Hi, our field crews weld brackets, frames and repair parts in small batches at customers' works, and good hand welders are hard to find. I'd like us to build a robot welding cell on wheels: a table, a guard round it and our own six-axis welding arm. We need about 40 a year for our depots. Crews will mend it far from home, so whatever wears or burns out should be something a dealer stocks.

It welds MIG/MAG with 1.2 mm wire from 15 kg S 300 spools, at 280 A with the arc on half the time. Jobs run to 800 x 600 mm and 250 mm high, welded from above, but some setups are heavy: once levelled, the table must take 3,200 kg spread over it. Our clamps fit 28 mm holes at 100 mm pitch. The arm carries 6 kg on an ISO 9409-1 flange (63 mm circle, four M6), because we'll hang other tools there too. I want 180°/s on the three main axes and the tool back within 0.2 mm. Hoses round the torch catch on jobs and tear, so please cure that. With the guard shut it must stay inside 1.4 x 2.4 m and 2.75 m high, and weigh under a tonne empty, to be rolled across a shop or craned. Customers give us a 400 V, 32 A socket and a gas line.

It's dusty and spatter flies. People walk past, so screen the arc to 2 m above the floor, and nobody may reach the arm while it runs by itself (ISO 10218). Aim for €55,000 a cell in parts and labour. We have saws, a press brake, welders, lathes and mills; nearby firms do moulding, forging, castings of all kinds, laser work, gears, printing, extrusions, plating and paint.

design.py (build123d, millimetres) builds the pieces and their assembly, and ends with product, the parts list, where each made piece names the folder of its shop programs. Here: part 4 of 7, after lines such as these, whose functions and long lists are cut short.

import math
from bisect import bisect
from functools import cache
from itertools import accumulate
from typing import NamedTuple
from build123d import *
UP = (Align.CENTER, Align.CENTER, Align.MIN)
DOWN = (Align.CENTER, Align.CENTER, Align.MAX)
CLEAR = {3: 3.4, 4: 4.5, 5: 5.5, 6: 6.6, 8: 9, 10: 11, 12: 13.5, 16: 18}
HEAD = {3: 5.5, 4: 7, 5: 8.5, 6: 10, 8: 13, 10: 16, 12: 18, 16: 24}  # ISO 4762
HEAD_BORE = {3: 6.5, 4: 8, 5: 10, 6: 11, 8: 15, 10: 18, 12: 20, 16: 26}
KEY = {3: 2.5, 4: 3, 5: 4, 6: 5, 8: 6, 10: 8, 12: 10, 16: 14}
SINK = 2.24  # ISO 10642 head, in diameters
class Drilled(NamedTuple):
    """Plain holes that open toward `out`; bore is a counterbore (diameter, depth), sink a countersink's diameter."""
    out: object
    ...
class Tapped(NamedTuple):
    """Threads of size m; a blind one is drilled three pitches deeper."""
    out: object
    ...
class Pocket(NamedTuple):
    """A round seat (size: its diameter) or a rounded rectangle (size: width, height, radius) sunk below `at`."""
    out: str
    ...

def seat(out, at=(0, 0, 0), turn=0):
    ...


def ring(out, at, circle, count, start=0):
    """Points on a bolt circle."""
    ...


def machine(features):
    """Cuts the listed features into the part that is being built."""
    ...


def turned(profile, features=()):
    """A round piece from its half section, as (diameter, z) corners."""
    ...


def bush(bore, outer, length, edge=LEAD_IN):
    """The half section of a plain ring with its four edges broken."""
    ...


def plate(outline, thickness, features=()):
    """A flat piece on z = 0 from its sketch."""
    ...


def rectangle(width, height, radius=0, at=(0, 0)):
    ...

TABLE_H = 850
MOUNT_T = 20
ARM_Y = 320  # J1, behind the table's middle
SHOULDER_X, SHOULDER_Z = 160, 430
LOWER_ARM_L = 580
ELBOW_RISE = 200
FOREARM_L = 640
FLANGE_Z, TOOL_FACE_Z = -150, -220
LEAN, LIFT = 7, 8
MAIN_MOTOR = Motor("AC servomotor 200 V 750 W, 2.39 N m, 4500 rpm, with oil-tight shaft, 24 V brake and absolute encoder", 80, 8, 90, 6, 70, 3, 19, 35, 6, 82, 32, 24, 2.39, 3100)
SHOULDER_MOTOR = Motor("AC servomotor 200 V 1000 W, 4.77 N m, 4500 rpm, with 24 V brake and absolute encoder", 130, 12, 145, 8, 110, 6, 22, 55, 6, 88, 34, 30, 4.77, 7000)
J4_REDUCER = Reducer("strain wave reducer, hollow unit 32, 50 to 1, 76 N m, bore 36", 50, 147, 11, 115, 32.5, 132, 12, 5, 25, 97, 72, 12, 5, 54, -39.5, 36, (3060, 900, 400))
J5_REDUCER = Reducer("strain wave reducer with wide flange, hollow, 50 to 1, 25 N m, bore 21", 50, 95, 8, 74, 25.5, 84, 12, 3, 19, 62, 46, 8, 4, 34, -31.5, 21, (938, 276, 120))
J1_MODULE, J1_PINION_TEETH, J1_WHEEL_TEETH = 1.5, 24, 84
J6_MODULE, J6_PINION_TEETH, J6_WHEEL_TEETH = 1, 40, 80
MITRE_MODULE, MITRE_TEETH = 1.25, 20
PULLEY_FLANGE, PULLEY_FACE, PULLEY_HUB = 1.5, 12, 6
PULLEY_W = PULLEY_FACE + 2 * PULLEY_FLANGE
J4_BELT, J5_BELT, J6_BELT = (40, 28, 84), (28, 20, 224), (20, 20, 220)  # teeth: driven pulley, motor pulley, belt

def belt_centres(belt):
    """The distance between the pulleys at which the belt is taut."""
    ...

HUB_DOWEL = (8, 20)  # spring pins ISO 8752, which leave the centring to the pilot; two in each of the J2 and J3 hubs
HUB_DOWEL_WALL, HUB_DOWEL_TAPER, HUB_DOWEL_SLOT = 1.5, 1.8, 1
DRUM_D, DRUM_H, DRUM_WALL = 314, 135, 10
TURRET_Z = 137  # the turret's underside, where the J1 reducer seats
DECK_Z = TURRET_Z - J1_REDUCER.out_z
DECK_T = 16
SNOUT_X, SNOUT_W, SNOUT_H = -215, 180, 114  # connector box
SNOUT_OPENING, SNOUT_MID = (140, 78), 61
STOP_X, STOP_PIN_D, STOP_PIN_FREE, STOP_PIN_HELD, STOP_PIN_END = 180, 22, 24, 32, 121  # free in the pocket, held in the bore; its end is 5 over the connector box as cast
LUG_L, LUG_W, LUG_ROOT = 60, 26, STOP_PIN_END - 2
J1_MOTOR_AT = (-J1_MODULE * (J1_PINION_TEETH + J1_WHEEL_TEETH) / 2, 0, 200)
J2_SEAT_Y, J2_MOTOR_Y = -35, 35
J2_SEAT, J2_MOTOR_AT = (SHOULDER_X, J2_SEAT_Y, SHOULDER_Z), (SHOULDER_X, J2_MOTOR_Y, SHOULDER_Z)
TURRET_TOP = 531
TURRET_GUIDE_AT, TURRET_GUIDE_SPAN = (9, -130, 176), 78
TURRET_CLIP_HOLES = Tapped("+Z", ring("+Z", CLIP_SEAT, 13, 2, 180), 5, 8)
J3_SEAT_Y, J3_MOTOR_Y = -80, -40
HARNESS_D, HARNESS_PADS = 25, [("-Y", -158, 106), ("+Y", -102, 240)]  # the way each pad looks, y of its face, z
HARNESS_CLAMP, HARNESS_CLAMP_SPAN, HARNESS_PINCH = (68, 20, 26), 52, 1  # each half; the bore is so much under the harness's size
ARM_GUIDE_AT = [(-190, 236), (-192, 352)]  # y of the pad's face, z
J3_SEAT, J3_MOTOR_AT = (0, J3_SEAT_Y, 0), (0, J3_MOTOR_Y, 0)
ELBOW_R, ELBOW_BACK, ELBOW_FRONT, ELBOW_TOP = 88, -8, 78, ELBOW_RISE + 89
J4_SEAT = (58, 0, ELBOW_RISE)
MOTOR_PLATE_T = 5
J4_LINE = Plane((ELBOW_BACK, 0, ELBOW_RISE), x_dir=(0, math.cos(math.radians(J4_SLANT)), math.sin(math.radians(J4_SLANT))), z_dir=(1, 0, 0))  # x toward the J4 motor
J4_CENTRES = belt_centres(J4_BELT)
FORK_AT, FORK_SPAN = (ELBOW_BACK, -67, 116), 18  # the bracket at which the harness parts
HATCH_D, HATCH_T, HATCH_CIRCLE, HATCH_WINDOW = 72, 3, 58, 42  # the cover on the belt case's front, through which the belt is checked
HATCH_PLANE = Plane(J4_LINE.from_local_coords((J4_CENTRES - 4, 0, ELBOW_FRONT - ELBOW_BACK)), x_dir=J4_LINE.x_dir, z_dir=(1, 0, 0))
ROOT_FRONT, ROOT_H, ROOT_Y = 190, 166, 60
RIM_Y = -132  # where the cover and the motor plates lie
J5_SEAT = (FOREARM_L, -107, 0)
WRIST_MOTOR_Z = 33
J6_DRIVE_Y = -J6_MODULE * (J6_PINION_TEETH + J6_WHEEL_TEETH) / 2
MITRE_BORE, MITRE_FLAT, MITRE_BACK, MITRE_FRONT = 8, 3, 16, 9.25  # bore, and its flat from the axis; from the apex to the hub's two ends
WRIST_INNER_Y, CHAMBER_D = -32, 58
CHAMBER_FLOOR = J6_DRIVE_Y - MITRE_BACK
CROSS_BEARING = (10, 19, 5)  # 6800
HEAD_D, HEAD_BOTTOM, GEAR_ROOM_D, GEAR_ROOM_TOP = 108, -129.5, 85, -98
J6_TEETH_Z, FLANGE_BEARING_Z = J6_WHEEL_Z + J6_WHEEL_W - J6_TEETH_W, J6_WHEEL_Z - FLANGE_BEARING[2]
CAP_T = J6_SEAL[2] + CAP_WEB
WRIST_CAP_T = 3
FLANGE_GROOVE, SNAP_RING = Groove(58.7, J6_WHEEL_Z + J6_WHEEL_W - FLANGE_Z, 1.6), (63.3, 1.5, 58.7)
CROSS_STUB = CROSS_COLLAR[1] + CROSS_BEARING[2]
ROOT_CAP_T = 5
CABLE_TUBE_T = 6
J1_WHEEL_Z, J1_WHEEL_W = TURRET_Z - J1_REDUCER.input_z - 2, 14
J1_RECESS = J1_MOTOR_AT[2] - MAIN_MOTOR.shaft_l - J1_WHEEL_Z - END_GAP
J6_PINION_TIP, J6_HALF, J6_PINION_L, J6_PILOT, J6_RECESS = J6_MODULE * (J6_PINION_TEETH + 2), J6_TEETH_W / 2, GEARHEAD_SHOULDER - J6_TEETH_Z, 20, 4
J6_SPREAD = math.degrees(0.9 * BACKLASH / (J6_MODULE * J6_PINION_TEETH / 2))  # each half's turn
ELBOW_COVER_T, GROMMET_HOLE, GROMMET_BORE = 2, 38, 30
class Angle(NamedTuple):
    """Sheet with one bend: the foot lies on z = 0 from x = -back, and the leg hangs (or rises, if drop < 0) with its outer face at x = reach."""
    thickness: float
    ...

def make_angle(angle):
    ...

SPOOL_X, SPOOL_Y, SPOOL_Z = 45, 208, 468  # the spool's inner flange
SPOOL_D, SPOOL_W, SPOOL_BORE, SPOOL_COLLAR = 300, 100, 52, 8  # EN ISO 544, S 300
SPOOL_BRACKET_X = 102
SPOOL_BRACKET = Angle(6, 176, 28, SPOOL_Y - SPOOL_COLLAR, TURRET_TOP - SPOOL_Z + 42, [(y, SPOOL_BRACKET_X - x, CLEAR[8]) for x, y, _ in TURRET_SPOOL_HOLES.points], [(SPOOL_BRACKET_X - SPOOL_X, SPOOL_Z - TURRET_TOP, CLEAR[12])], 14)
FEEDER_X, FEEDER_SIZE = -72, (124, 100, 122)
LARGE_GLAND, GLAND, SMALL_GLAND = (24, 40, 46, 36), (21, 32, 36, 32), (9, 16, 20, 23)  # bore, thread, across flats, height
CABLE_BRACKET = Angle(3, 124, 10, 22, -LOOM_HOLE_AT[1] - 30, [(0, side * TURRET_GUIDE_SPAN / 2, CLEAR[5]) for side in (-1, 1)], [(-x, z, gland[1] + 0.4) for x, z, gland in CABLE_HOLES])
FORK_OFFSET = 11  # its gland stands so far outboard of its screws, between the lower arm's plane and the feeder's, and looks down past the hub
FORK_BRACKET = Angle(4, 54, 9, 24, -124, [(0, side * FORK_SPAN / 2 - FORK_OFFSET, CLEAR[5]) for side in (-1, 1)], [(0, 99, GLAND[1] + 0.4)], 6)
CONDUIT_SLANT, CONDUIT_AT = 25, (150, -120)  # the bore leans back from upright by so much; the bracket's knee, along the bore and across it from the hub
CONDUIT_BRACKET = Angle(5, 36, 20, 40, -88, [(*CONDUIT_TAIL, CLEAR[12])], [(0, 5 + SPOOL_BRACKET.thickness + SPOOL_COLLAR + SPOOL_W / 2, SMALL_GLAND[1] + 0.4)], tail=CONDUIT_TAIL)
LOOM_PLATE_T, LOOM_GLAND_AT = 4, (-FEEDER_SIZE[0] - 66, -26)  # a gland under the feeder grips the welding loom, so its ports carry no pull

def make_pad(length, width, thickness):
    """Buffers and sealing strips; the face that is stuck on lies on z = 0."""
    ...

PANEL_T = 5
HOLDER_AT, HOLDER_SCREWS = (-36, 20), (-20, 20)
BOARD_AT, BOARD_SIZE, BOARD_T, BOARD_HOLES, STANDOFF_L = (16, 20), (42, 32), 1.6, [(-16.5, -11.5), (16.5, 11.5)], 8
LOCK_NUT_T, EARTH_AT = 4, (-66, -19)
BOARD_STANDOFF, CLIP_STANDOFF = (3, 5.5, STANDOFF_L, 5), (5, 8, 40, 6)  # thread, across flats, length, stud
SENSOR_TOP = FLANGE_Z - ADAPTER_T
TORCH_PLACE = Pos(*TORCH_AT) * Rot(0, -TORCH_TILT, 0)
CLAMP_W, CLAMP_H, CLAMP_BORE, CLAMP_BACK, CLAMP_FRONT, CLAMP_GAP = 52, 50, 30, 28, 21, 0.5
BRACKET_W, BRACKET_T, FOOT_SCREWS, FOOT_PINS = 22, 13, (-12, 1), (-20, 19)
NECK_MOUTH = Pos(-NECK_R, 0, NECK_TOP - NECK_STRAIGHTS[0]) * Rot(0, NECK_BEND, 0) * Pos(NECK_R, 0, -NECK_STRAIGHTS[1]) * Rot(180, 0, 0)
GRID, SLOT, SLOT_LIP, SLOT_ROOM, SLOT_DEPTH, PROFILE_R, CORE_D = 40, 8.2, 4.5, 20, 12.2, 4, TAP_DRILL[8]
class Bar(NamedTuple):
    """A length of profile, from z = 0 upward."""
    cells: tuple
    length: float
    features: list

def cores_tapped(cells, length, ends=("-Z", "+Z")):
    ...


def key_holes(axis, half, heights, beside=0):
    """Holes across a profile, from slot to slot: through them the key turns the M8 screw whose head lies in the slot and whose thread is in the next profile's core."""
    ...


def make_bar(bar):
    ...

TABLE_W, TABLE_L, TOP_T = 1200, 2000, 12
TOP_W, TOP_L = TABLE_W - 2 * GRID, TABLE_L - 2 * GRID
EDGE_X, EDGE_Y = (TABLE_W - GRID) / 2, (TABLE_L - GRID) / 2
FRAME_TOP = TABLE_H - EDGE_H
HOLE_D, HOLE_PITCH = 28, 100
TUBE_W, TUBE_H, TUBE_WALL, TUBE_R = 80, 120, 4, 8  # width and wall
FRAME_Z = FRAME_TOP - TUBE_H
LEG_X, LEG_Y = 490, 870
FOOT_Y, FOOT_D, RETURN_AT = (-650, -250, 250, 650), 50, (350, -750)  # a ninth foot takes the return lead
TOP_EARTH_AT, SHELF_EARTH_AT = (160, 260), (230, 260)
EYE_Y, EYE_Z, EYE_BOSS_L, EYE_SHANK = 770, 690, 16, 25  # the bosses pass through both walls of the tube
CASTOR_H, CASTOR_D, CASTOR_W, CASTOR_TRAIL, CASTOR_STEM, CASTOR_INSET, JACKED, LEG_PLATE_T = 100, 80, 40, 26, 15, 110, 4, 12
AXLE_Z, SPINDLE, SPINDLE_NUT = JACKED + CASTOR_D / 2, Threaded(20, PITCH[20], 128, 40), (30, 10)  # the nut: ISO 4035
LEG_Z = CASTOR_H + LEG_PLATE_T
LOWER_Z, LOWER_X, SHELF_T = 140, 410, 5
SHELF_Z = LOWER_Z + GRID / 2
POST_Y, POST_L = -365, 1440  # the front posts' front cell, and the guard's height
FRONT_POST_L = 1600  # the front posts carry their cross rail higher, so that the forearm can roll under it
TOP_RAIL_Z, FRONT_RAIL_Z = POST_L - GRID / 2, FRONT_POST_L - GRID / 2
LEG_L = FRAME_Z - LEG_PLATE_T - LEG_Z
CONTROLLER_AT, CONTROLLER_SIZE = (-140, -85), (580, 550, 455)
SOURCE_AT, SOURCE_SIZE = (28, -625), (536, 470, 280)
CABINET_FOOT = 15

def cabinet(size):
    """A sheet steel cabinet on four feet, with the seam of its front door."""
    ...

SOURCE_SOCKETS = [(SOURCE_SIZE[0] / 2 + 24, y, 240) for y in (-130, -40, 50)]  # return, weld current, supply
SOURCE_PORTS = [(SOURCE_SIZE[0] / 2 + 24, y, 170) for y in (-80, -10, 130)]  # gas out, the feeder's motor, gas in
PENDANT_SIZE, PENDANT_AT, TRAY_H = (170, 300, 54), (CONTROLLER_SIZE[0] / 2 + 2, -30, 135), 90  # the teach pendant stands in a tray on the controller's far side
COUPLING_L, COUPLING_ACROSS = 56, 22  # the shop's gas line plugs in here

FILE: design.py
def make_power_source():
    w, d, h = SOURCE_SIZE
    with BuildPart() as source:
        cabinet(SOURCE_SIZE)
        with Locations((-w / 2, 0, 0)):  # louvres in its side
            with Locations(*[(0, 40, 50 + 14 * k) for k in range(7)]):
                Box(6, 170, 6, mode=Mode.SUBTRACT)
        with Locations(seat("-X", (-w / 2, -d / 2 + 60, h - 55)), seat("+Z", (-w / 2 + 25, -d / 2 + 45, CABINET_FOOT + h))):  # lock, lifting boss
            Cylinder(13, 6, align=UP)
        with Locations(*[seat("+X", p) for p in SOURCE_SOCKETS]):
            Cylinder(16, 24, align=DOWN)
        with Locations(*[seat("+X", p) for p in SOURCE_PORTS]):
            Cylinder(9, 24, align=DOWN)
    return source.part


PLUG_D, PLUG_L = 70, 150  # IEC 60309, 32 A, five poles


def make_mains_plug():
    with BuildPart() as plug:
        add(turned([(0, 30), (57, 30), (57, 0), (63.5, 0), (63.5, 46), (66, 46), (66, 105), (38, 132), (34, PLUG_L), (0, PLUG_L)]))
        with BuildSketch(Plane.XY.offset(46)):
            RegularPolygon(PLUG_D / 2, 8, major_radius=False, rotation=22.5)
        extrude(amount=55)
        with PolarLocations(15, 5), Locations((0, 0, 4)):
            Cylinder(3, 26, align=UP)
    return plug.part


@cache
def make_castor_stem():
    return turned([(0, CASTOR_H + CASTOR_STEM), (16, CASTOR_H + CASTOR_STEM), (16, CASTOR_H), (62, CASTOR_H), (66, CASTOR_H - 3), (66, CASTOR_H - 7), (16, CASTOR_H - 7), (16, CASTOR_H - 13.2), (24, CASTOR_H - 13.2), (24, CASTOR_H - 16), (0, CASTOR_H - 16)])


@cache
def make_castor_fork():
    top = CASTOR_H - 7.1
    with BuildPart() as fork:
        with BuildSketch(Plane.YZ):
            Polygon((-30, top), (-30, top - 12), (CASTOR_TRAIL - 13, AXLE_Z - 9), (CASTOR_TRAIL + 11, AXLE_Z - 9), (CASTOR_TRAIL + 18, top - 10), (30, top), align=None)
        extrude(amount=25, both=True)
        with Locations((0, 0, top - 6)):
            Box(CASTOR_W + 0.4, 200, 100, align=DOWN, mode=Mode.SUBTRACT)
        with Locations((0, 0, top)):
            Cylinder(32, 6, align=DOWN)
            Cylinder(8.1, 6, align=DOWN, mode=Mode.SUBTRACT)
        with Locations(seat("+X", (0, CASTOR_TRAIL, AXLE_Z))):
            Cylinder(7.5, 56)
        with Locations((0, 52, top - 6)):  # the brake's pedal
            Box(34, 44, 4)
    return fork.part


@cache
def make_castor_wheel():
    return turned(bush(15.1, CASTOR_D, CASTOR_W, 3))


EYE_BOLT_L, EYE_COLLAR = 24, 13


@cache
def make_eye_bolt():
    """The bolt of a swivelling lifting eye."""
    with BuildPart() as bolt:
        add(turned([(0, -EYE_BOLT_L), (13.5, -EYE_BOLT_L), (16, 1.5 - EYE_BOLT_L), (16, 0), (20, 0), (20, EYE_COLLAR), (24, EYE_COLLAR), (24, EYE_COLLAR + 5), (0, EYE_COLLAR + 5)]))
        with BuildSketch(Plane.XY.offset(EYE_COLLAR + 5)):
            RegularPolygon(5, 6, major_radius=False)
        extrude(amount=-8, mode=Mode.SUBTRACT)
    return bolt.part


@cache
def make_eye_ring():
    """It turns on its bolt into the plane of the sling."""
    with BuildPart() as eye:
        add(turned([(0, 0), (35, 0), (35, 8), (26, EYE_COLLAR), (0, EYE_COLLAR)]))
        with Locations(Location((0, 0, 30.5), (0, 90, 0))):
            Torus(24.5, 7)
        machine([Drilled("+Z", [(0, 0, 30)], 20.1, 32, bore=(24.4, 30 - EYE_COLLAR))])
    return eye.part


# ---------------------------------------------------------------- guard and doors

PANEL_SHEET, PANEL_BITE, GASKET_BACK, GASKET_LIP = 3, 9, 2, 8
LEAF_H, DOOR_Z, DOOR_GAP = POST_L - 20, TABLE_H + 10, 4
DOOR_W, FOLD_W = TABLE_L / 2 + POST_Y - GRID / 2 - DOOR_GAP, TABLE_W / 2 - DOOR_GAP  # a door closes the table's side, its fold half of the front
HINGE_T, HINGE_H, HINGE_PIN, HINGE_HOLE, HINGE_Z = 6, 50, 20, GRID / 2 + DOOR_GAP / 2, (200, LEAF_H / 2, LEAF_H - 200)
DOOR_OPEN, FOLD_OPEN = {-1: 128, 1: 112}, {-1: 38, 1: 29}  # left, right
DOOR_WIDEST = 177  # the folded door meets the guard's top rail
FOLD_PLAY = 5.4  # past square, until the leaves meet
SIDE_TOP_L = EDGE_Y - POST_Y - 3 * GRID
POST, REAR_POST = [Bar((1, 2), length, cores_tapped((1, 2), length, ["-Z"]) + key_holes("Y", GRID, [TOP_RAIL_Z]) + key_holes("X", GRID / 2, [length - GRID / 2], -GRID / 2)) for length in (FRONT_POST_L, POST_L)]
SIDE_TOP = Bar((1, 1), SIDE_TOP_L, cores_tapped((1, 1), SIDE_TOP_L))
CROSS_TOP = Bar((1, 1), TOP_W, cores_tapped((1, 1), TOP_W))
STILE = Bar((1, 1), LEAF_H, key_holes("X", GRID / 2, [GRID / 2, LEAF_H - GRID / 2]))
DOOR_RAIL, FOLD_RAIL = [Bar((1, 1), w - 2 * GRID, cores_tapped((1, 1), w - 2 * GRID)) for w in (DOOR_W, FOLD_W)]
SIDE_OPENING, REAR_OPENING, DOOR_OPENING, FOLD_OPENING = (SIDE_TOP_L, POST_L - GRID), (TOP_W, POST_L - GRID), (DOOR_RAIL.length, LEAF_H - 2 * GRID), (FOLD_RAIL.length, LEAF_H - 2 * GRID)


@cache
def make_post():
    return make_bar(POST)


@cache
def make_rear_post():
    return make_bar(REAR_POST)


@cache
def make_side_top_rail():
    return make_bar(SIDE_TOP)


@cache
def make_cross_top_rail():
    return make_bar(CROSS_TOP)


@cache
def make_door_stile():
    return make_bar(STILE)


@cache
def make_door_rail():
    return make_bar(DOOR_RAIL)


@cache
def make_fold_rail():
    return make_bar(FOLD_RAIL)


def infill_outline(opening, grow=0):
    """A sheet that reaches into the slots round an opening, with its corners notched; grown, it is its gasket's outline."""
    with BuildSketch() as outline:
        Rectangle(opening[0] + 2 * (PANEL_BITE + grow), opening[1] + 2 * (grow - GASKET_BACK))
        Rectangle(opening[0] + 2 * (grow - GASKET_BACK), opening[1] + 2 * (PANEL_BITE + grow))
    return outline.sketch


@cache
def make_side_panel():
    return plate(infill_outline(SIDE_OPENING), PANEL_SHEET)


def make_rear_panel():
    return plate(infill_outline(REAR_OPENING), PANEL_SHEET)


@cache
def make_door_panel():
    return plate(infill_outline(FOLD_OPENING), PANEL_SHEET)


@cache
def make_filter_window():
    return plate(infill_outline(DOOR_OPENING), PANEL_SHEET)


@cache
def make_gasket(opening):
    """The rubber channel round a panel that lies on z = 0."""
    with BuildPart() as gasket:
        extrude(Pos(0, 0, (PANEL_SHEET - SLOT) / 2) * infill_outline(opening, GASKET_BACK), amount=SLOT, dir=(0, 0, 1))
        Box(opening[0] - 2 * GASKET_LIP, opening[1] - 2 * GASKET_LIP, 3 * SLOT, mode=Mode.SUBTRACT)
        extrude(infill_outline(opening), amount=PANEL_SHEET, dir=(0, 0, 1), mode=Mode.SUBTRACT)
    return gasket.part


@cache
def make_hinge_leaf(side, hand):
    """Half a lift-off hinge that turns about z, for a face that looks along hand * x; the fixed half (side 1) has the pin."""
    corner = (Align.MAX if hand > 0 else Align.MIN, Align.MIN if side > 0 else Align.MAX, Align.CENTER)
    with BuildPart() as leaf:
        Box(HINGE_T, 38, HINGE_H, align=corner)
        Cylinder(HINGE_T + 0.3, HINGE_H, mode=Mode.SUBTRACT)
        with Locations((0, 0, -side * HINGE_H / 4)):
            Cylinder(HINGE_T - 0.1, HINGE_H / 2)
            Box(HINGE_T, 10, HINGE_H / 2, align=corner)
        if side > 0:
            add(turned([(0, 0), (6, 0), (6, HINGE_PIN - 1), (4, HINGE_PIN), (0, HINGE_PIN)]))
        else:
            Cylinder(3.05, HINGE_PIN + 2, align=UP, mode=Mode.SUBTRACT)
        with Locations(*[(-hand * HINGE_T, side * HINGE_HOLE, z) for z in (-18, 18)]):  # lugs that key it in the slot
            Box(6, SLOT - 0.2, 10)
        machine([Drilled("+X" if hand > 0 else "-X", [(0, side * HINGE_HOLE, 0)], CLEAR[6], HINGE_T, sink=SINK * 6)])
    return leaf.part


BUMPER_D, BUMPER_L, MAGNET_X, BUMPER_Y = 36, 14, 104, -745
KEEPER_SIZE, KEEPER_X, KEEPER_SINK = (60, 26, 30), 98, 3  # KEEPER_X: from the table's middle when the door is shut
KEEPER_SCREWS = Drilled("+Z", ring("+Z", (-10, 0, KEEPER_SIZE[2]), 24, 2), CLEAR[6], KEEPER_SIZE[2], bore=(HEAD_BORE[6], KEEPER_SIZE[2] - 10))
KEEPER_SEATS = [Pocket(out, (KEEPER_X - MAGNET_X, side * KEEPER_SIZE[1] / 2, KEEPER_SIZE[2]), BUMPER_D + 2, KEEPER_SINK) for out, side in (("+Y", 1), ("-Y", -1))]
TAG_L, BOLT_D, BOLT_Z, BOLT_TRAVEL = 15, 10, TABLE_H - 8, 16  # the guard lock's bolts enter coded bushes in the keepers
KEEPER_THREAD = Tapped("+X", [(KEEPER_SIZE[0] / 2, 0, DOOR_Z - BOLT_Z)], 16, TAG_L + 2.5, fine=1.5)
HANDLE_Z, HANDLE_SIZE, HANDLE_FOOT = 300, (140, 26, 42), 10  # on the folds' outer faces
HANDLE_SCREWS = Drilled("+Z", ring("+Z", (0, 0, HANDLE_SIZE[2]), 120, 2), CLEAR[6], HANDLE_SIZE[2], bore=(HEAD_BORE[6], HANDLE_SIZE[2] - HANDLE_FOOT))
DOOR_STOP_SIZE, DOOR_STOP_FROM_END = (20, 66, 10), 110
DOOR_STOP_SCREW = Drilled("+Z", [(0, 0, DOOR_STOP_SIZE[2])], CLEAR[6], DOOR_STOP_SIZE[2])
REST_SIZE, REST_X, REST_Y, REST_RAMP = (30, 56, 9.5), 180, -960, 3  # the rests stand out from the table, and lift a door that has sagged
REST_SCREW = Drilled("+Z", [(0, 0, REST_SIZE[2])], CLEAR[6], REST_SIZE[2], sink=SINK * 6)
# Sponge strips on the profiles' outer lands shut out the arc's light: at the hinges, where the folds meet, and under the leaves beside the rests and keepers
STRIP_W, STRIP_AT, SEAL_T, SWEEP_T, REST_ROOM = 8, 10, 5.5, DOOR_Z - TABLE_H, REST_SIZE[0] / 2 + 3
CORNER_SWEEP_L = TABLE_L / 2 + REST_Y - REST_ROOM
DOOR_SWEEP_L, FOLD_SWEEP_L = DOOR_W - CORNER_SWEEP_L - 2 * REST_ROOM, TABLE_W / 2 - KEEPER_X - KEEPER_SIZE[0] / 2 - 2


def keeper_outline():
    return rectangle(*KEEPER_SIZE[:2], 2)


def door_stop_outline():
    return rectangle(*DOOR_STOP_SIZE[:2], 4, (0, 12 - DOOR_STOP_SIZE[1] / 2))


def rest_outline():
    return rectangle(*REST_SIZE[:2], 10, (0, 14 - REST_SIZE[1] / 2))


@cache
def make_door_keeper():
    return plate(keeper_outline(), KEEPER_SIZE[2], [KEEPER_SCREWS, *KEEPER_SEATS, KEEPER_THREAD])


@cache
def make_door_handle():
    length, width, height = HANDLE_SIZE
    with BuildPart() as handle:
        with BuildSketch(Plane.XZ) as bow:
            Rectangle(length, height, align=(Align.CENTER, Align.MIN))
            Rectangle(length - 40, height - 11, align=(Align.CENTER, Align.MIN), mode=Mode.SUBTRACT)
            fillet(bow.vertices().filter_by(lambda v: v.Y > 1), 8)
        extrude(amount=width / 2, both=True)
        machine([HANDLE_SCREWS])
    return handle.part


@cache
def make_door_stop():
    return plate(door_stop_outline(), DOOR_STOP_SIZE[2], [DOOR_STOP_SCREW])


@cache
def make_door_rest():
    with BuildPart() as rest:
        extrude(rest_outline(), amount=REST_SIZE[2])
        chamfer(rest.faces().sort_by(Axis.Z)[-1].edges(), REST_RAMP)
        machine([REST_SCREW])
    return rest.part


@cache
def make_bumper():
    return turned([(0, -10), (6, -10), (6, 0), (BUMPER_D, 0), (BUMPER_D, BUMPER_L - 3), (BUMPER_D - 6, BUMPER_L), (0, BUMPER_L)])


# A shut fold's keeper stands between the lock's body and one of its horns. The horn bars the way that the side door would draw it,
# so it can only swing out forward or be lifted, and the bolt lies across both. The horns, and the lock's upper screws
INTERLOCK_L, INTERLOCK_D, KEEPER_PLAY, HORN_TOP = 300, 45, 2.5, 52
LOCK_HALF, HORN_X, LOCK_TOP = KEEPER_X - KEEPER_SIZE[0] / 2 - KEEPER_PLAY, KEEPER_X + KEEPER_SIZE[0] / 2 + KEEPER_PLAY, DOOR_Z - 2 - (TABLE_H - 1.5 * GRID)
BOLT_L, BOLT_COLLAR, BOLT_AT = 40, (14, 4), (BOLT_Z - (TABLE_H - 1.5 * GRID), DOOR_GAP + GRID / 2)
INTERLOCK_SCREWS = Drilled("+Z", [(side * x, y, INTERLOCK_D) for x, y in ((125, 0), (14, GRID)) for side in (-1, 1)], CLEAR[6], INTERLOCK_D, bore=(HEAD_BORE[6], INTERLOCK_D - 10))


def make_interlock():
    with BuildPart() as lock:
        with BuildSketch():
            RectangleRounded(INTERLOCK_L, 38, 4)
            with Locations((0, HORN_TOP / 2)), GridLocations(INTERLOCK_L / 2 + HORN_X, 1, 2, 1):
                RectangleRounded(INTERLOCK_L / 2 - HORN_X, HORN_TOP, 4)
            with Locations((0, LOCK_TOP / 2)):
                RectangleRounded(2 * LOCK_HALF, LOCK_TOP, 6)
        extrude(amount=INTERLOCK_D)
        chamfer(lock.faces().sort_by(Axis.Z)[-1].edges(), 2)
        machine([INTERLOCK_SCREWS])
        for out, x in (("-X", -1), ("+X", 1)):  # the bolts' guides, and the rooms of their collars
            machine([Drilled(out, [(x * LOCK_HALF, *BOLT_AT)], BOLT_D + 0.1, BOLT_L),
                     Drilled(out, [(x * (LOCK_HALF - BOLT_L + BOLT_COLLAR[1] + BOLT_TRAVEL), *BOLT_AT)], BOLT_COLLAR[0] + 0.4, BOLT_COLLAR[1] + BOLT_TRAVEL)])
    return lock.part


@cache
def make_lock_bolt():
    return turned([(0, -BOLT_L), (BOLT_COLLAR[0], -BOLT_L), (BOLT_COLLAR[0], BOLT_COLLAR[1] - BOLT_L), (BOLT_D, BOLT_COLLAR[1] - BOLT_L), (BOLT_D, -2), (BOLT_D - 3, 0), (0, 0)])


@cache
def make_switch_tag():
    return turned([(0, -TAG_L), (KEEPER_THREAD.m, -TAG_L), (KEEPER_THREAD.m, 0), (BOLT_D + 3, 0), (BOLT_D + 1, -1), (BOLT_D + 1, 1 - TAG_L), (0, 1 - TAG_L)])


# The button box is drawn lying on its back, with y upward and its two screws on y = 0.
BOX_X, BOX_SIZE, BOX_MID, BOX_WALL, BOX_LID_T = 385, (100, 172, 66), -64, 3, 3
BOX_SCREWS = Drilled("+Z", [(x, 0, BOX_WALL) for x in (-22, 22)], CLEAR[6], BOX_WALL)
BOX_CORNERS = [(x * (BOX_SIZE[0] / 2 - 7), BOX_MID + y * (BOX_SIZE[1] / 2 - 7)) for x in (-1, 1) for y in (-1, 1)]
BOX_WASHER, INSERT_D, INSERT_L = (18, 1.6, 6.4), 5, 8
BOX_INSERTS = Drilled("+Z", [(x, y, BOX_SIZE[2]) for x, y in BOX_CORNERS], INSERT_D, INSERT_L + 2)
STOP_BUTTON_AT, BUTTONS_AT, BUTTON_HOLE = (0, -32), [(x, y) for y in (-88, -124) for x in (-19, 19)], 22.5  # IEC 60947-5-1
BOX_GLAND_AT = (0, BOX_MID - BOX_SIZE[1] / 2, 20)


def make_button_box():
    w, h, d = BOX_SIZE
    with BuildPart() as box:
        with BuildSketch():
            with Locations((0, BOX_MID)):
                RectangleRounded(w, h, 7)
        extrude(amount=d)
        with BuildSketch(Plane.XY.offset(BOX_WALL)) as room:
            with Locations((0, BOX_MID)):
                Rectangle(w - 2 * BOX_WALL, h - 2 * BOX_WALL)
            with Locations(*BOX_CORNERS):
                RectangleRounded(13, 13, 4, mode=Mode.SUBTRACT)
        extrude(amount=d, mode=Mode.SUBTRACT)
        machine([BOX_SCREWS, BOX_INSERTS, Drilled("-Y", [BOX_GLAND_AT], SMALL_GLAND[1] + 0.4, BOX_WALL)])
    return box.part


def box_lid_outline():
    with BuildSketch() as outline:
        with Locations((0, BOX_MID)):
            RectangleRounded(*BOX_SIZE[:2], 7)
        with Locations(STOP_BUTTON_AT, *BUTTONS_AT):
            Circle(BUTTON_HOLE / 2, mode=Mode.SUBTRACT)
        with Locations(*BOX_CORNERS):
            Circle(CLEAR[4] / 2, mode=Mode.SUBTRACT)
    return outline.sketch


def make_button_lid():
    return plate(box_lid_outline(), BOX_LID_T)


@cache
def make_button_body(collar):
    """A 22 mm button's collar and contact block, on a lid that lies below z = 0."""
    return turned([(0, -42), (22, -42), (22, 0), (collar, 0), (collar, 1.5), (29, 1.5), (29, 9), (22.2, 9), (22.2, 2), (0, 2)])


@cache
def make_button_cap(head):
    return turned([(0, 2), (22, 2), (22, 11), *([(22, 17), (head, 17), (head, 25), (head - 12, 30), (0, 31)] if head > 22 else [(0, 12)])])


# ---------------------------------------------------------------- fixtures

# Every fixture is set from above, with the table system's clamping bolts: a key drives the spindle down, and its taper wedges three balls out under the top
STOP_BAR_T, STOP_POST_D, STOP_POST_H = 25, 50, 100
CLAMPING_SHANK, CLAMPING_HEAD, CLAMPING_NOSE, CLAMPING_THREAD, CLAMPING_SPINDLE_L = HOLE_D - 0.1, (38, 8), 10, 16, 32
BALL_D, BALL_CIRCLE, BALL_COUNT = 8, 24, 3
BALL_Z = -TOP_T - math.sqrt(BALL_D ** 2 - (HOLE_D - BALL_CIRCLE) ** 2) / 2  # each ball bears on the hole's lower edge
STOP_BARS, STOP_POSTS, STOP_ANGLE_AT = [(-250, -600), (50, -500), (50, -900)], [(-200, -800), (100, -800)], (300, -750)
STOP_BAR_SIZE = (160, 50)

STOP_BAR_FEATURES = [Pocket("+Z", (x, 0, STOP_BAR_T), HOLE_D, STOP_BAR_T + 0.5, lead_in=1) for x in (-HOLE_PITCH / 2, HOLE_PITCH / 2)]
STOP_ANGLE = Angle(6, 150, 30, 50, -62, [(0, y, HOLE_D + 0.2) for y in (-HOLE_PITCH / 2, HOLE_PITCH / 2)], [(y, 40, 13) for y in (-35, 35)])
WORK_SIZE, WORK_WALL, WORK_L = 40, 3, 500
WORK_Y = STOP_POSTS[0][1] + (STOP_POST_D + WORK_SIZE) / 2
CLAMP_BARS, CLAMP_SCREW_L = [(x, STOP_POSTS[0][1] + HOLE_PITCH) for x in (-1.5 * HOLE_PITCH, 1.5 * HOLE_PITCH)], 70  # their screws press the work against the stop posts
CLAMP_BAR_THREAD = Tapped("+Y", [(0, STOP_BAR_SIZE[1] / 2, STOP_BAR_T / 2)], 10, STOP_BAR_SIZE[1], through=True)
POST_WELL_D = CLAMPING_HEAD[0] + 1  # the bolt's head lies deep in the post
STOP_POST = [(HOLE_D + 1, 0), (STOP_POST_D - 1, 0), (STOP_POST_D, 0.5), (STOP_POST_D, STOP_POST_H - 2), (STOP_POST_D - 4, STOP_POST_H), (POST_WELL_D + 2, STOP_POST_H), (POST_WELL_D, STOP_POST_H - 1),
             (POST_WELL_D, STOP_BAR_T), (HOLE_D + 1, STOP_BAR_T), (HOLE_D, STOP_BAR_T - 0.5), (HOLE_D, 0.5)]


def stop_bar_outline():
    return rectangle(*STOP_BAR_SIZE, 5)


@cache
def make_stop_bar():
    return plate(stop_bar_outline(), STOP_BAR_T, STOP_BAR_FEATURES)


@cache
def make_clamp_bar():
    return plate(stop_bar_outline(), STOP_BAR_T, [*STOP_BAR_FEATURES, CLAMP_BAR_THREAD])


@cache
def make_stop_post():
    return turned(STOP_POST)


def clamping_thread(grip):
    top = grip + CLAMPING_HEAD[1]
    return Tapped("+Z", [(0, 0, top)], CLAMPING_THREAD, top + TOP_T + CLAMPING_NOSE, through=True)


@cache
def make_clamping_bolt(grip):
    """The sleeve, for a fixture of that thickness; the table's face is z = 0."""
    (head, height), end = CLAMPING_HEAD, -TOP_T - CLAMPING_NOSE
    with BuildPart() as bolt:
        add(turned([(0, end), (CLAMPING_SHANK - 2, end), (CLAMPING_SHANK, end + 1), (CLAMPING_SHANK, grip), (head, grip), (head, grip + height - 1), (head - 2, grip + height), (0, grip + height)], [clamping_thread(grip)]))
        with PolarLocations(0, BALL_COUNT), Locations(seat("+X", (0, 0, BALL_Z))):
            Cylinder(BALL_D / 2 + 0.02, HOLE_D, align=UP, mode=Mode.SUBTRACT)
    return bolt.part


@cache
def make_clamping_ball():
    with BuildPart() as ball:
        Sphere(BALL_D / 2)
    return ball.part


@cache
def make_clamping_spindle():
    """Its lower end lies on z = 0; the taper is drawn as its steep tip only"""
    with BuildPart() as spindle:
        add(turned([(0, 0), (CLAMPING_THREAD - 5, 0), (CLAMPING_THREAD, 5), (CLAMPING_THREAD, CLAMPING_SPINDLE_L - 1), (CLAMPING_THREAD - 2, CLAMPING_SPINDLE_L), (0, CLAMPING_SPINDLE_L)]))
        with BuildSketch(Plane.XY.offset(CLAMPING_SPINDLE_L)):
            RegularPolygon(4, 6, major_radius=False)
        extrude(amount=-8, mode=Mode.SUBTRACT)
    return spindle.part


def make_stop_angle():
    return make_angle(STOP_ANGLE)


def make_workpiece():
    with BuildPart() as work:
        with BuildSketch():
            RectangleRounded(WORK_SIZE, WORK_SIZE, 2 * WORK_WALL)
            RectangleRounded(WORK_SIZE - 2 * WORK_WALL, WORK_SIZE - 2 * WORK_WALL, WORK_WALL, mode=Mode.SUBTRACT)
        extrude(amount=WORK_L)
    return work.part


# ---------------------------------------------------------------- standard fasteners

@cache
def make_screw(kind, m, length):
    """Socket screws: cap (ISO4762), countersunk (ISO10642), button head (ISO7380) and set screws (ISO4026)."""
    sunk = (SINK - 1) * m / 2
    head, top, key = {"ISO4762": ([(m, 0), (HEAD[m], 0), (HEAD[m], 0.9 * m), (HEAD[m] - 0.2 * m, m)], m, KEY[m]), "ISO10642": ([(m, -sunk), (SINK * m, 0)], 0, 0.63 * m), "ISO4026": ([(m, 0)], 0, m / 2),
                      "ISO7380": ([(m, 0), (1.75 * m, 0), (1.75 * m, 0.08 * m), (1.59 * m, 0.22 * m), (1.2 * m, 0.42 * m), (0.76 * m, 0.55 * m)], 0.55 * m, 0.625 * m)}[kind]
    with BuildPart() as screw:
        add(turned([(0, -length), (m - 0.8, -length), (m, 0.4 - length), *head, (0, top)]))
        with BuildSketch(Plane.XY.offset(top)):
            RegularPolygon(key / 2, 6, major_radius=False)
        extrude(amount=-(0.35 if kind == "ISO7380" else 0.5) * m, mode=Mode.SUBTRACT)
    return screw.part


NUT_B, NUT_RIB = 6.4, 1.2
NUT_THREAD = Tapped("+Z", [(0, 0, NUT_RIB - SLOT_LIP)], 6, NUT_B + NUT_RIB, through=True)


@cache
def make_slot_nut():
    """It lies in a slot that runs along x in the face z = 0."""
    half = [(3.9, NUT_RIB), (3.9, 0), (6.75, 0), (6.75, -4), (4.35, -NUT_B)]
    with BuildPart() as nut:
        with BuildSketch(Plane.YZ):
            Polygon(*[(y, z - SLOT_LIP) for y, z in half + [(-y, z) for y, z in half[::-1]]], align=None)
        extrude(amount=11, both=True)
        machine([NUT_THREAD])
    return nut.part


def make_round(d, length, bore=0):
    """Cells, tags, shims, washers, rings and inserts."""
    return turned([(bore, 0), (d, 0), (d, length), (bore, length)])


def make_snap_ring():
    with BuildPart() as snap_ring:
        add(make_round(*SNAP_RING))
        Box(SNAP_RING[0], 7, 10, align=(Align.MAX, Align.CENTER, Align.CENTER), mode=Mode.SUBTRACT)
    return snap_ring.part


@cache
def make_dowel(d, length):
    edge = d / 10
    return turned([(0, 0), (d - 2 * edge, 0), (d, edge), (d, length - edge), (d - 2 * edge, length), (0, length)])


@cache
def make_hub_dowel():
    """Drawn as it sits, about its middle; its slot looks along y, the line of its load."""
    d, length = HUB_DOWEL
    with BuildPart() as pin:
        Cylinder(d / 2, length)
        chamfer(pin.edges().filter_by(GeomType.CIRCLE), HUB_DOWEL_TAPER, HUB_DOWEL_WALL / 2)
        Cylinder(d / 2 - HUB_DOWEL_WALL, length, mode=Mode.SUBTRACT)
        with Locations((0, -d / 2)):
            Box(HUB_DOWEL_SLOT, d, length, mode=Mode.SUBTRACT)
    return pin.part


def dowels(places, size):
    """Dowels that stand half out of their holes."""
    return [place * Pos(0, 0, -size[1] / 2) * make_dowel(*size) for place in places]


@cache
def make_thin_nut(m, across, height):
    with BuildPart() as nut:
        with BuildSketch():
            RegularPolygon(across / 2, 6, major_radius=False)
            Circle(m / 2, mode=Mode.SUBTRACT)
        extrude(amount=height)
        add(turned([(0, 0), (across, 0), (1.16 * across, 0.19 * height), (1.16 * across, 0.81 * height), (across, height), (0, height)]), mode=Mode.INTERSECT)
    return nut.part


# ---------------------------------------------------------------- where the arm's parts lie

ARM = Location((0, ARM_Y, TABLE_H + MOUNT_T), (0, 0, -90))  # base and turret
LOWER = ARM * Pos(SHOULDER_X, 0, SHOULDER_Z) * Rot(0, LEAN, 0)
ELBOW = LOWER * Pos(0, 0, LOWER_ARM_L) * Rot(0, -LEAN - LIFT, 0)
FORE = ELBOW * Pos(0, 0, ELBOW_RISE)
WRIST = FORE * Pos(FOREARM_L, 0, 0) * Rot(0, LIFT, 0)  # wrist and flange
FLIP = Rot(180, 0, 0)
WORLD = Pos(0, 0, 0)


def belt_line(belt, side):
    """On the J5 axis at the forearm's rim: x looks toward the belt's motor, and z out toward the cover."""
    centres = belt_centres(belt)
    return Plane((FOREARM_L, RIM_Y, 0), x_dir=(-math.sqrt(centres ** 2 - WRIST_MOTOR_Z ** 2), 0, side * WRIST_MOTOR_Z), z_dir=(0, -1, 0)).location


MOUNT = ARM * Pos(0, 0, -MOUNT_T)
J1_UNIT, J2_UNIT, J3_UNIT = ARM * seat("-Z", (0, 0, TURRET_Z)), ARM * seat("-Y", J2_SEAT), ELBOW * seat("-Y", J3_SEAT)
J4_UNIT, J5_UNIT, J6_UNIT = ELBOW * seat("+X", J4_SEAT), FORE * seat("+Y", J5_SEAT), WRIST * Pos(0, J6_DRIVE_Y, 0)
J4_RUN, J5_RUN, J6_RUN = ELBOW * J4_LINE.location, FORE * belt_line(J5_BELT, -1), FORE * belt_line(J6_BELT, 1)
J4_WAVE, J5_WAVE = J4_RUN * Pos(0, 0, J4_SEAT[0] - ELBOW_BACK), J5_RUN * Pos(0, 0, RIM_Y - J5_SEAT[1]) * FLIP
J4_WHEEL, J5_WHEEL = J4_WAVE * Pos(0, 0, J4_REDUCER.input_z) * FLIP, J5_WAVE * Pos(0, 0, J5_REDUCER.input_z) * FLIP
J4_BELT_Z = J4_SEAT[0] - ELBOW_BACK + J4_REDUCER.input_z - PULLEY_W / 2
J5_BELT_Z = RIM_Y - J5_SEAT[1] - J5_REDUCER.input_z + PULLEY_W / 2
SHIM_T = 1
J6_BELT_Z = J5_BELT_Z + PULLEY_W + SHIM_T
HUB_TO_BELT = PULLEY_HUB + PULLEY_W / 2
J1_ROTOR, J2_ROTOR, J3_ROTOR = ARM * seat("-Z", J1_MOTOR_AT, 180 / J1_PINION_TEETH), ARM * seat("-Y", J2_MOTOR_AT), ELBOW * seat("-Y", J3_MOTOR_AT)
J4_ROTOR, J5_ROTOR, J6_ROTOR = J4_RUN * Pos(J4_CENTRES, 0, -MOTOR_PLATE_T), J5_RUN * Pos(belt_centres(J5_BELT), 0, 0), J6_RUN * Pos(belt_centres(J6_BELT), 0, 0)
J1_MOTOR, J2_MOTOR, J3_MOTOR, J4_MOTOR = ARM * seat("-Z", J1_MOTOR_AT, -90), ARM * seat("-Y", J2_MOTOR_AT, 90), ELBOW * seat("-Y", J3_MOTOR_AT, 90), J4_ROTOR * Rot(0, 0, 180)
J5_MOTOR, J6_MOTOR = [FORE * seat("-Y", (FORE.inverse() * rotor).position, turn) for rotor, turn in ((J5_ROTOR, -90), (J6_ROTOR, 90))]  # their sockets look at J4's axis
J4_PULLEY, J5_PULLEY, J6_PULLEY = J4_ROTOR * Pos(0, 0, MOTOR_PLATE_T + J4_BELT_Z - HUB_TO_BELT), J5_ROTOR * Pos(0, 0, J5_BELT_Z + HUB_TO_BELT) * FLIP, J6_ROTOR * Pos(0, 0, J6_BELT_Z - HUB_TO_BELT)
CROSS = J6_RUN * Pos(0, 0, J6_BELT_Z + HUB_TO_BELT) * FLIP  # the cross shaft and its pulley
CROSS_BEARINGS = [WRIST * seat("-Y", (0, CHAMBER_FLOOR, 0)), J5_WHEEL * Pos(0, 0, PULLEY_W - CROSS_BEARING[2])]
FLANGE_BEARING_PLACE, ADAPTER_PLACE = WRIST * Pos(0, 0, FLANGE_BEARING_Z), WRIST * Pos(0, 0, SENSOR_TOP)
J6_OUTPUT = J6_UNIT * Rot(0, 0, 180 / J6_PINION_TEETH + J6_SPREAD)
J1_PINION_PLACE, J6_PINION_PLACE = J1_ROTOR * Pos(0, 0, J1_MOTOR_AT[2] - J1_WHEEL_Z) * FLIP, J6_OUTPUT * Pos(0, 0, J6_TEETH_Z)
J1_END, J6_END = J1_PINION_PLACE * seat("-Z", (0, 0, J1_RECESS)), J6_PINION_PLACE * seat("-Z", (0, 0, J6_RECESS))
MITRE_GEARS = [CROSS * Pos(0, 0, CROSS_STUB + MITRE_BACK), J6_UNIT * Rot(0, 0, LIFT - math.degrees(math.asin(WRIST_MOTOR_Z / belt_centres(J6_BELT))) + 180 / MITRE_TEETH)]
FLANGE_PLACE = WRIST * Pos(0, 0, FLANGE_Z)
J2_CARRIER, J3_CARRIER = LOWER * seat("-Y", (0, J2_SEAT_Y, 0)), LOWER * seat("-Y", (0, J3_SEAT_Y, LOWER_ARM_L))
J2_SHAFT_END, J3_SHAFT_END = J2_SEAT_Y - J2_MOTOR_Y + SHOULDER_MOTOR.shaft_l, J3_SEAT_Y - J3_MOTOR_Y + MAIN_MOTOR.shaft_l
J1_WHEEL_PLACE, TUBE_PLACE = ARM * Pos(0, 0, J1_WHEEL_Z), ARM * Pos(0, 0, DECK_Z - DECK_T - CABLE_TUBE_T)
BUFFERS = [ARM * seat(out, (-STOP_X, side * LUG_W / 2, (LUG_ROOT + DRUM_H) / 2), 90) for out, side in (("-Y", -1), ("+Y", 1))]
PANEL = ARM * seat("-X", (SNOUT_X, 0, SNOUT_MID), 180)
HOLDER, BOARD = PANEL * Pos(*HOLDER_AT) * FLIP, PANEL * Pos(*BOARD_AT, -STANDOFF_L) * FLIP
SPOOL_HANGER, HUB = ARM * Location((SPOOL_BRACKET_X, 0, TURRET_TOP), (0, 0, 90)), ARM * seat("+Y", (SPOOL_X, SPOOL_Y - SPOOL_COLLAR, SPOOL_Z))
CABLE_HANGER = ARM * Location(TURRET_GUIDE_AT, (0, 0, 90))
CABLE_EYES = [CABLE_HANGER * seat("-X", (CABLE_BRACKET.reach - CABLE_BRACKET.thickness, y, z)) for y, z, _ in CABLE_BRACKET.leg_holes]
CONDUIT_HANGER, FORK_HANGER = HUB * Location((0, 0, -SPOOL_BRACKET.thickness - CONDUIT_BRACKET.thickness), (0, 0, -CONDUIT_SLANT)) * Pos(*CONDUIT_AT), ELBOW * seat("-X", FORK_AT, 90) * Pos(0, FORK_OFFSET)
CONDUIT_EYE = CONDUIT_HANGER * seat("+X", (CONDUIT_BRACKET.reach, *CONDUIT_BRACKET.leg_holes[0][:2]))
# Each gland: its seat, and the wall between it and its nut
GLANDS = [(CABLE_EYES[1], CABLE_BRACKET.thickness), (FORK_HANGER * seat("+X", (FORK_BRACKET.reach, *FORK_BRACKET.leg_holes[0][:2])), FORK_BRACKET.thickness)]
CLIPS = [ARM * Location(at, (0, 0, turn)) * Pos(0, 0, CLIP_STANDOFF[2]) for at, turn in zip(TURRET_CLIP_HOLES.points, (0, 180))]
GUIDES = [LOWER * seat("-Y", (0, y, z), -90) for y, z in ARM_GUIDE_AT]
HARNESS_CLAMPS = [LOWER * seat(out, (0, y, z), 90) * Pos(0, 0, HARNESS_CLAMP[2]) * Rot(0, 0, 180 * (out == "-Y")) for out, y, z in HARNESS_PADS]
FEEDER_HANGER, FEEDER = ELBOW * Location((0, 0, ELBOW_TOP), (0, 0, 180)), ELBOW * Pos(FEEDER_X, 0, ELBOW_RISE)
LOOM_PLATE = FEEDER * Pos(0, 0, -FEEDER_SIZE[2] / 2 - LOOM_PLATE_T)
LARGE_GLANDS = [(CABLE_EYES[0], CABLE_BRACKET.thickness), (LOOM_PLATE * seat("-Z", (*LOOM_GLAND_AT, 0)), LOOM_PLATE_T)]
ELBOW_COVER, HATCH = J4_RUN * Pos(0, 0, -ELBOW_COVER_T), ELBOW * HATCH_PLANE.location * Pos(0, 0, -HATCH_T)
ROOT_CAP_PLACE, WRIST_CAP_PLACE = FORE * seat("-X", (ROOT_FRONT + ROOT_CAP_T, 0, 0)), WRIST * seat("-Y", (0, WRIST_INNER_Y + WRIST_CAP_T, 0))
HEAD_PLACE, BEARING_CAP_PLACE = WRIST * Pos(0, 0, HEAD_BOTTOM), WRIST * Pos(0, 0, HEAD_BOTTOM - CAP_T)
BRACKET_PLACE, TORCH = WRIST * Location((0, BRACKET_W / 2, 0), (90, 0, 0)), WRIST * TORCH_PLACE
CLAMP_PLACE = TORCH * Pos(0, 0, -CLAMP_H / 2)
NECK_END = TORCH * NECK_MOUTH


# ---------------------------------------------------------------- where the cell's parts lie

SIDES = (-1, 1)
STAND = Rot(90, 0, 0)  # a flat piece stands up and looks to the front
LEGS = [Pos(x * LEG_X, y * LEG_Y, 0) for y in SIDES for x in SIDES]
LEG_PLATES = [leg * Pos(0, 0, LEG_Z + LEG_L) for leg in LEGS]
FOOT_PLATES = [seat("-Z", (x * LEG_X, y * LEG_Y, LEG_Z), 90 + 90 * x) for y in SIDES for x in SIDES]
CASTORS = [Pos(x * (LEG_X - CASTOR_INSET), y * LEG_Y, 0) for y in SIDES for x in SIDES]
POSTS = [Location((x * EDGE_X, y, TABLE_H), (0, 0, turn)) for y, turn in ((POST_Y + GRID / 2, 0), (EDGE_Y - GRID / 2, 180)) for x in SIDES]
TUBE_Z, EDGE_Z = FRAME_Z + TUBE_H / 2, TABLE_H - GRID
LOW_SLOT, HIGH_SLOT = EDGE_Z - GRID / 2, EDGE_Z + GRID / 2
EYES = [seat("+X" if x > 0 else "-X", (x * (LEG_X + TUBE_W / 2), y * EYE_Y, EYE_Z)) for y in SIDES for x in SIDES]
SIDE_WALLS = [seat("+X", (x * EDGE_X - PANEL_SHEET / 2, (POST_Y + EDGE_Y) / 2, TABLE_H + SIDE_OPENING[1] / 2)) for x in SIDES]
REAR_WALL = Pos(0, EDGE_Y + PANEL_SHEET / 2, TABLE_H + REAR_OPENING[1] / 2) * STAND
INTERLOCK, BOX = Pos(0, -TABLE_L / 2, LOW_SLOT) * STAND, Pos(BOX_X, -TABLE_L / 2, LOW_SLOT) * STAND
PLUG = seat("+Y", (-392, 235, SHELF_Z + SHELF_T + PLUG_D / 2))
COUPLING = seat("+Y", (330, 700, SHELF_Z + SHELF_T + COUPLING_ACROSS / 2))
CABINET, SOURCE = Pos(*CONTROLLER_AT, SHELF_Z + SHELF_T), Pos(*SOURCE_AT, SHELF_Z + SHELF_T)
PENDANT = CABINET * seat("+X", PENDANT_AT)
LONG_BOLTS = [Pos(*at, TABLE_H) for at in (*[(x + s * HOLE_PITCH / 2, y) for x, y in STOP_BARS + CLAMP_BARS for s in SIDES], *STOP_POSTS)]
SHORT_BOLTS = [Pos(STOP_ANGLE_AT[0], STOP_ANGLE_AT[1] + y, TABLE_H) for _, y, _ in STOP_ANGLE.foot_holes]
BALL_WAYS = [Rot(0, 0, 360 * k / BALL_COUNT) for k in range(BALL_COUNT)]
LID = BOX * Pos(0, 0, BOX_SIZE[2] + BOX_LID_T)
SMALL_GLANDS = [(BOX * seat("-Y", BOX_GLAND_AT), BOX_WALL), (CONDUIT_EYE, CONDUIT_BRACKET.thickness)]
RETURN = seat("-Z", (*RETURN_AT, FRAME_TOP))
EARTHS = [Location((*SHELF_EARTH_AT, SHELF_Z + SHELF_T), (0, 0, 180)), seat("-Z", (*TOP_EARTH_AT, TABLE_H - TOP_T), -90), PANEL * Location((*EARTH_AT, PANEL_T), (0, 0, -90))]
DOOR_AXIS = {s: (s * (TABLE_W / 2 + HINGE_T), POST_Y - HINGE_HOLE) for s in SIDES}
FOLD_AXIS = {s: (DOOR_AXIS[s][0], DOOR_AXIS[s][1] - DOOR_W - DOOR_GAP) for s in SIDES}


def swung(axis, angle):
    return Pos(*axis) * Rot(0, 0, angle) * Pos(*axis).inverse()


DOOR = {s: swung(DOOR_AXIS[s], s * DOOR_OPEN[s]) for s in SIDES}
FOLD = {s: DOOR[s] * swung(FOLD_AXIS[s], s * FOLD_OPEN[s]) for s in SIDES}
LEAF_BODIES, LEAF_WIDTHS = ["left door", "right door", "left fold", "right fold"], (DOOR_W, DOOR_W, FOLD_W, FOLD_W)
LEAF_RAILS = [[f"{kind} rail-{k}", f"{kind} rail-{k + 1}"] for kind in ("Door", "Fold") for k in (1, 3)]  # the lower and the upper
LEAVES = [*[DOOR[s] * Location((s * EDGE_X, DOOR_AXIS[s][1] - (DOOR_GAP + DOOR_W) / 2, DOOR_Z), (0, 0, -90)) for s in SIDES],  # x runs from the hinges to the free edge
          *[FOLD[s] * Location((s * (TABLE_W - FOLD_W) / 2, FOLD_AXIS[s][1] - HINGE_HOLE, DOOR_Z), (0, 0, 90 + 90 * s)) for s in SIDES]]
INFILLS = [leaf * Pos(0, PANEL_SHEET / 2, LEAF_H / 2) * STAND for leaf in LEAVES]
PIN_LEAVES = {s: [place * Pos(*axis[s], DOOR_Z + z) for place, axis in ((WORLD, DOOR_AXIS), (DOOR[s], FOLD_AXIS)) for z in HINGE_Z] for s in SIDES}
SOCKET_LEAVES = {s: [place * Pos(*axis[s], DOOR_Z + z) for place, axis in ((DOOR[s], DOOR_AXIS), (FOLD[s], FOLD_AXIS)) for z in HINGE_Z] for s in SIDES}
FACE, END = {-1: "-X", 1: "+X"}, {-1: "-Y", 1: "+Y"}
KEEPERS = [leaf * seat("-Z", ((TABLE_W - FOLD_W) / 2 - KEEPER_X, 0, 0)) for leaf in LEAVES[2:]]
HANDLES = [leaf * seat(END[s], ((FOLD_W - GRID) / 2, s * GRID / 2, HANDLE_Z)) for leaf, s in zip(LEAVES[2:], SIDES)]
SEALED_EDGES = [(0, -1), (0, 1), (1, -1), (1, 1), (2, 1), (3, 1)]  # the leaf, and its hinged or free edge
STILE_SEALS = [LEAVES[k] * seat(FACE[edge], (edge * LEAF_WIDTHS[k] / 2, SIDES[k % 2] * STRIP_AT, LEAF_H / 2), 90) for k, edge in SEALED_EDGES]
BOLTS = [INTERLOCK * seat(FACE[s], (s * LOCK_HALF, *BOLT_AT)) for s in SIDES]


def sweeps(leaves, edge, length):
    """Strips under some leaves, from their hinged or free edge."""
    return [LEAVES[k] * seat("-Z", (edge * (LEAF_WIDTHS[k] - length) / 2, SIDES[k % 2] * STRIP_AT, 0)) * make_pad(length, STRIP_W, SWEEP_T) for k in leaves]

def hinge_fixings(s, side, leaves, hosts):
    return [(hosts[k // 3], leaf * seat(FACE[s], (-s * HINGE_T, side * HINGE_HOLE, 0), 90)) for k, leaf in enumerate(leaves)]
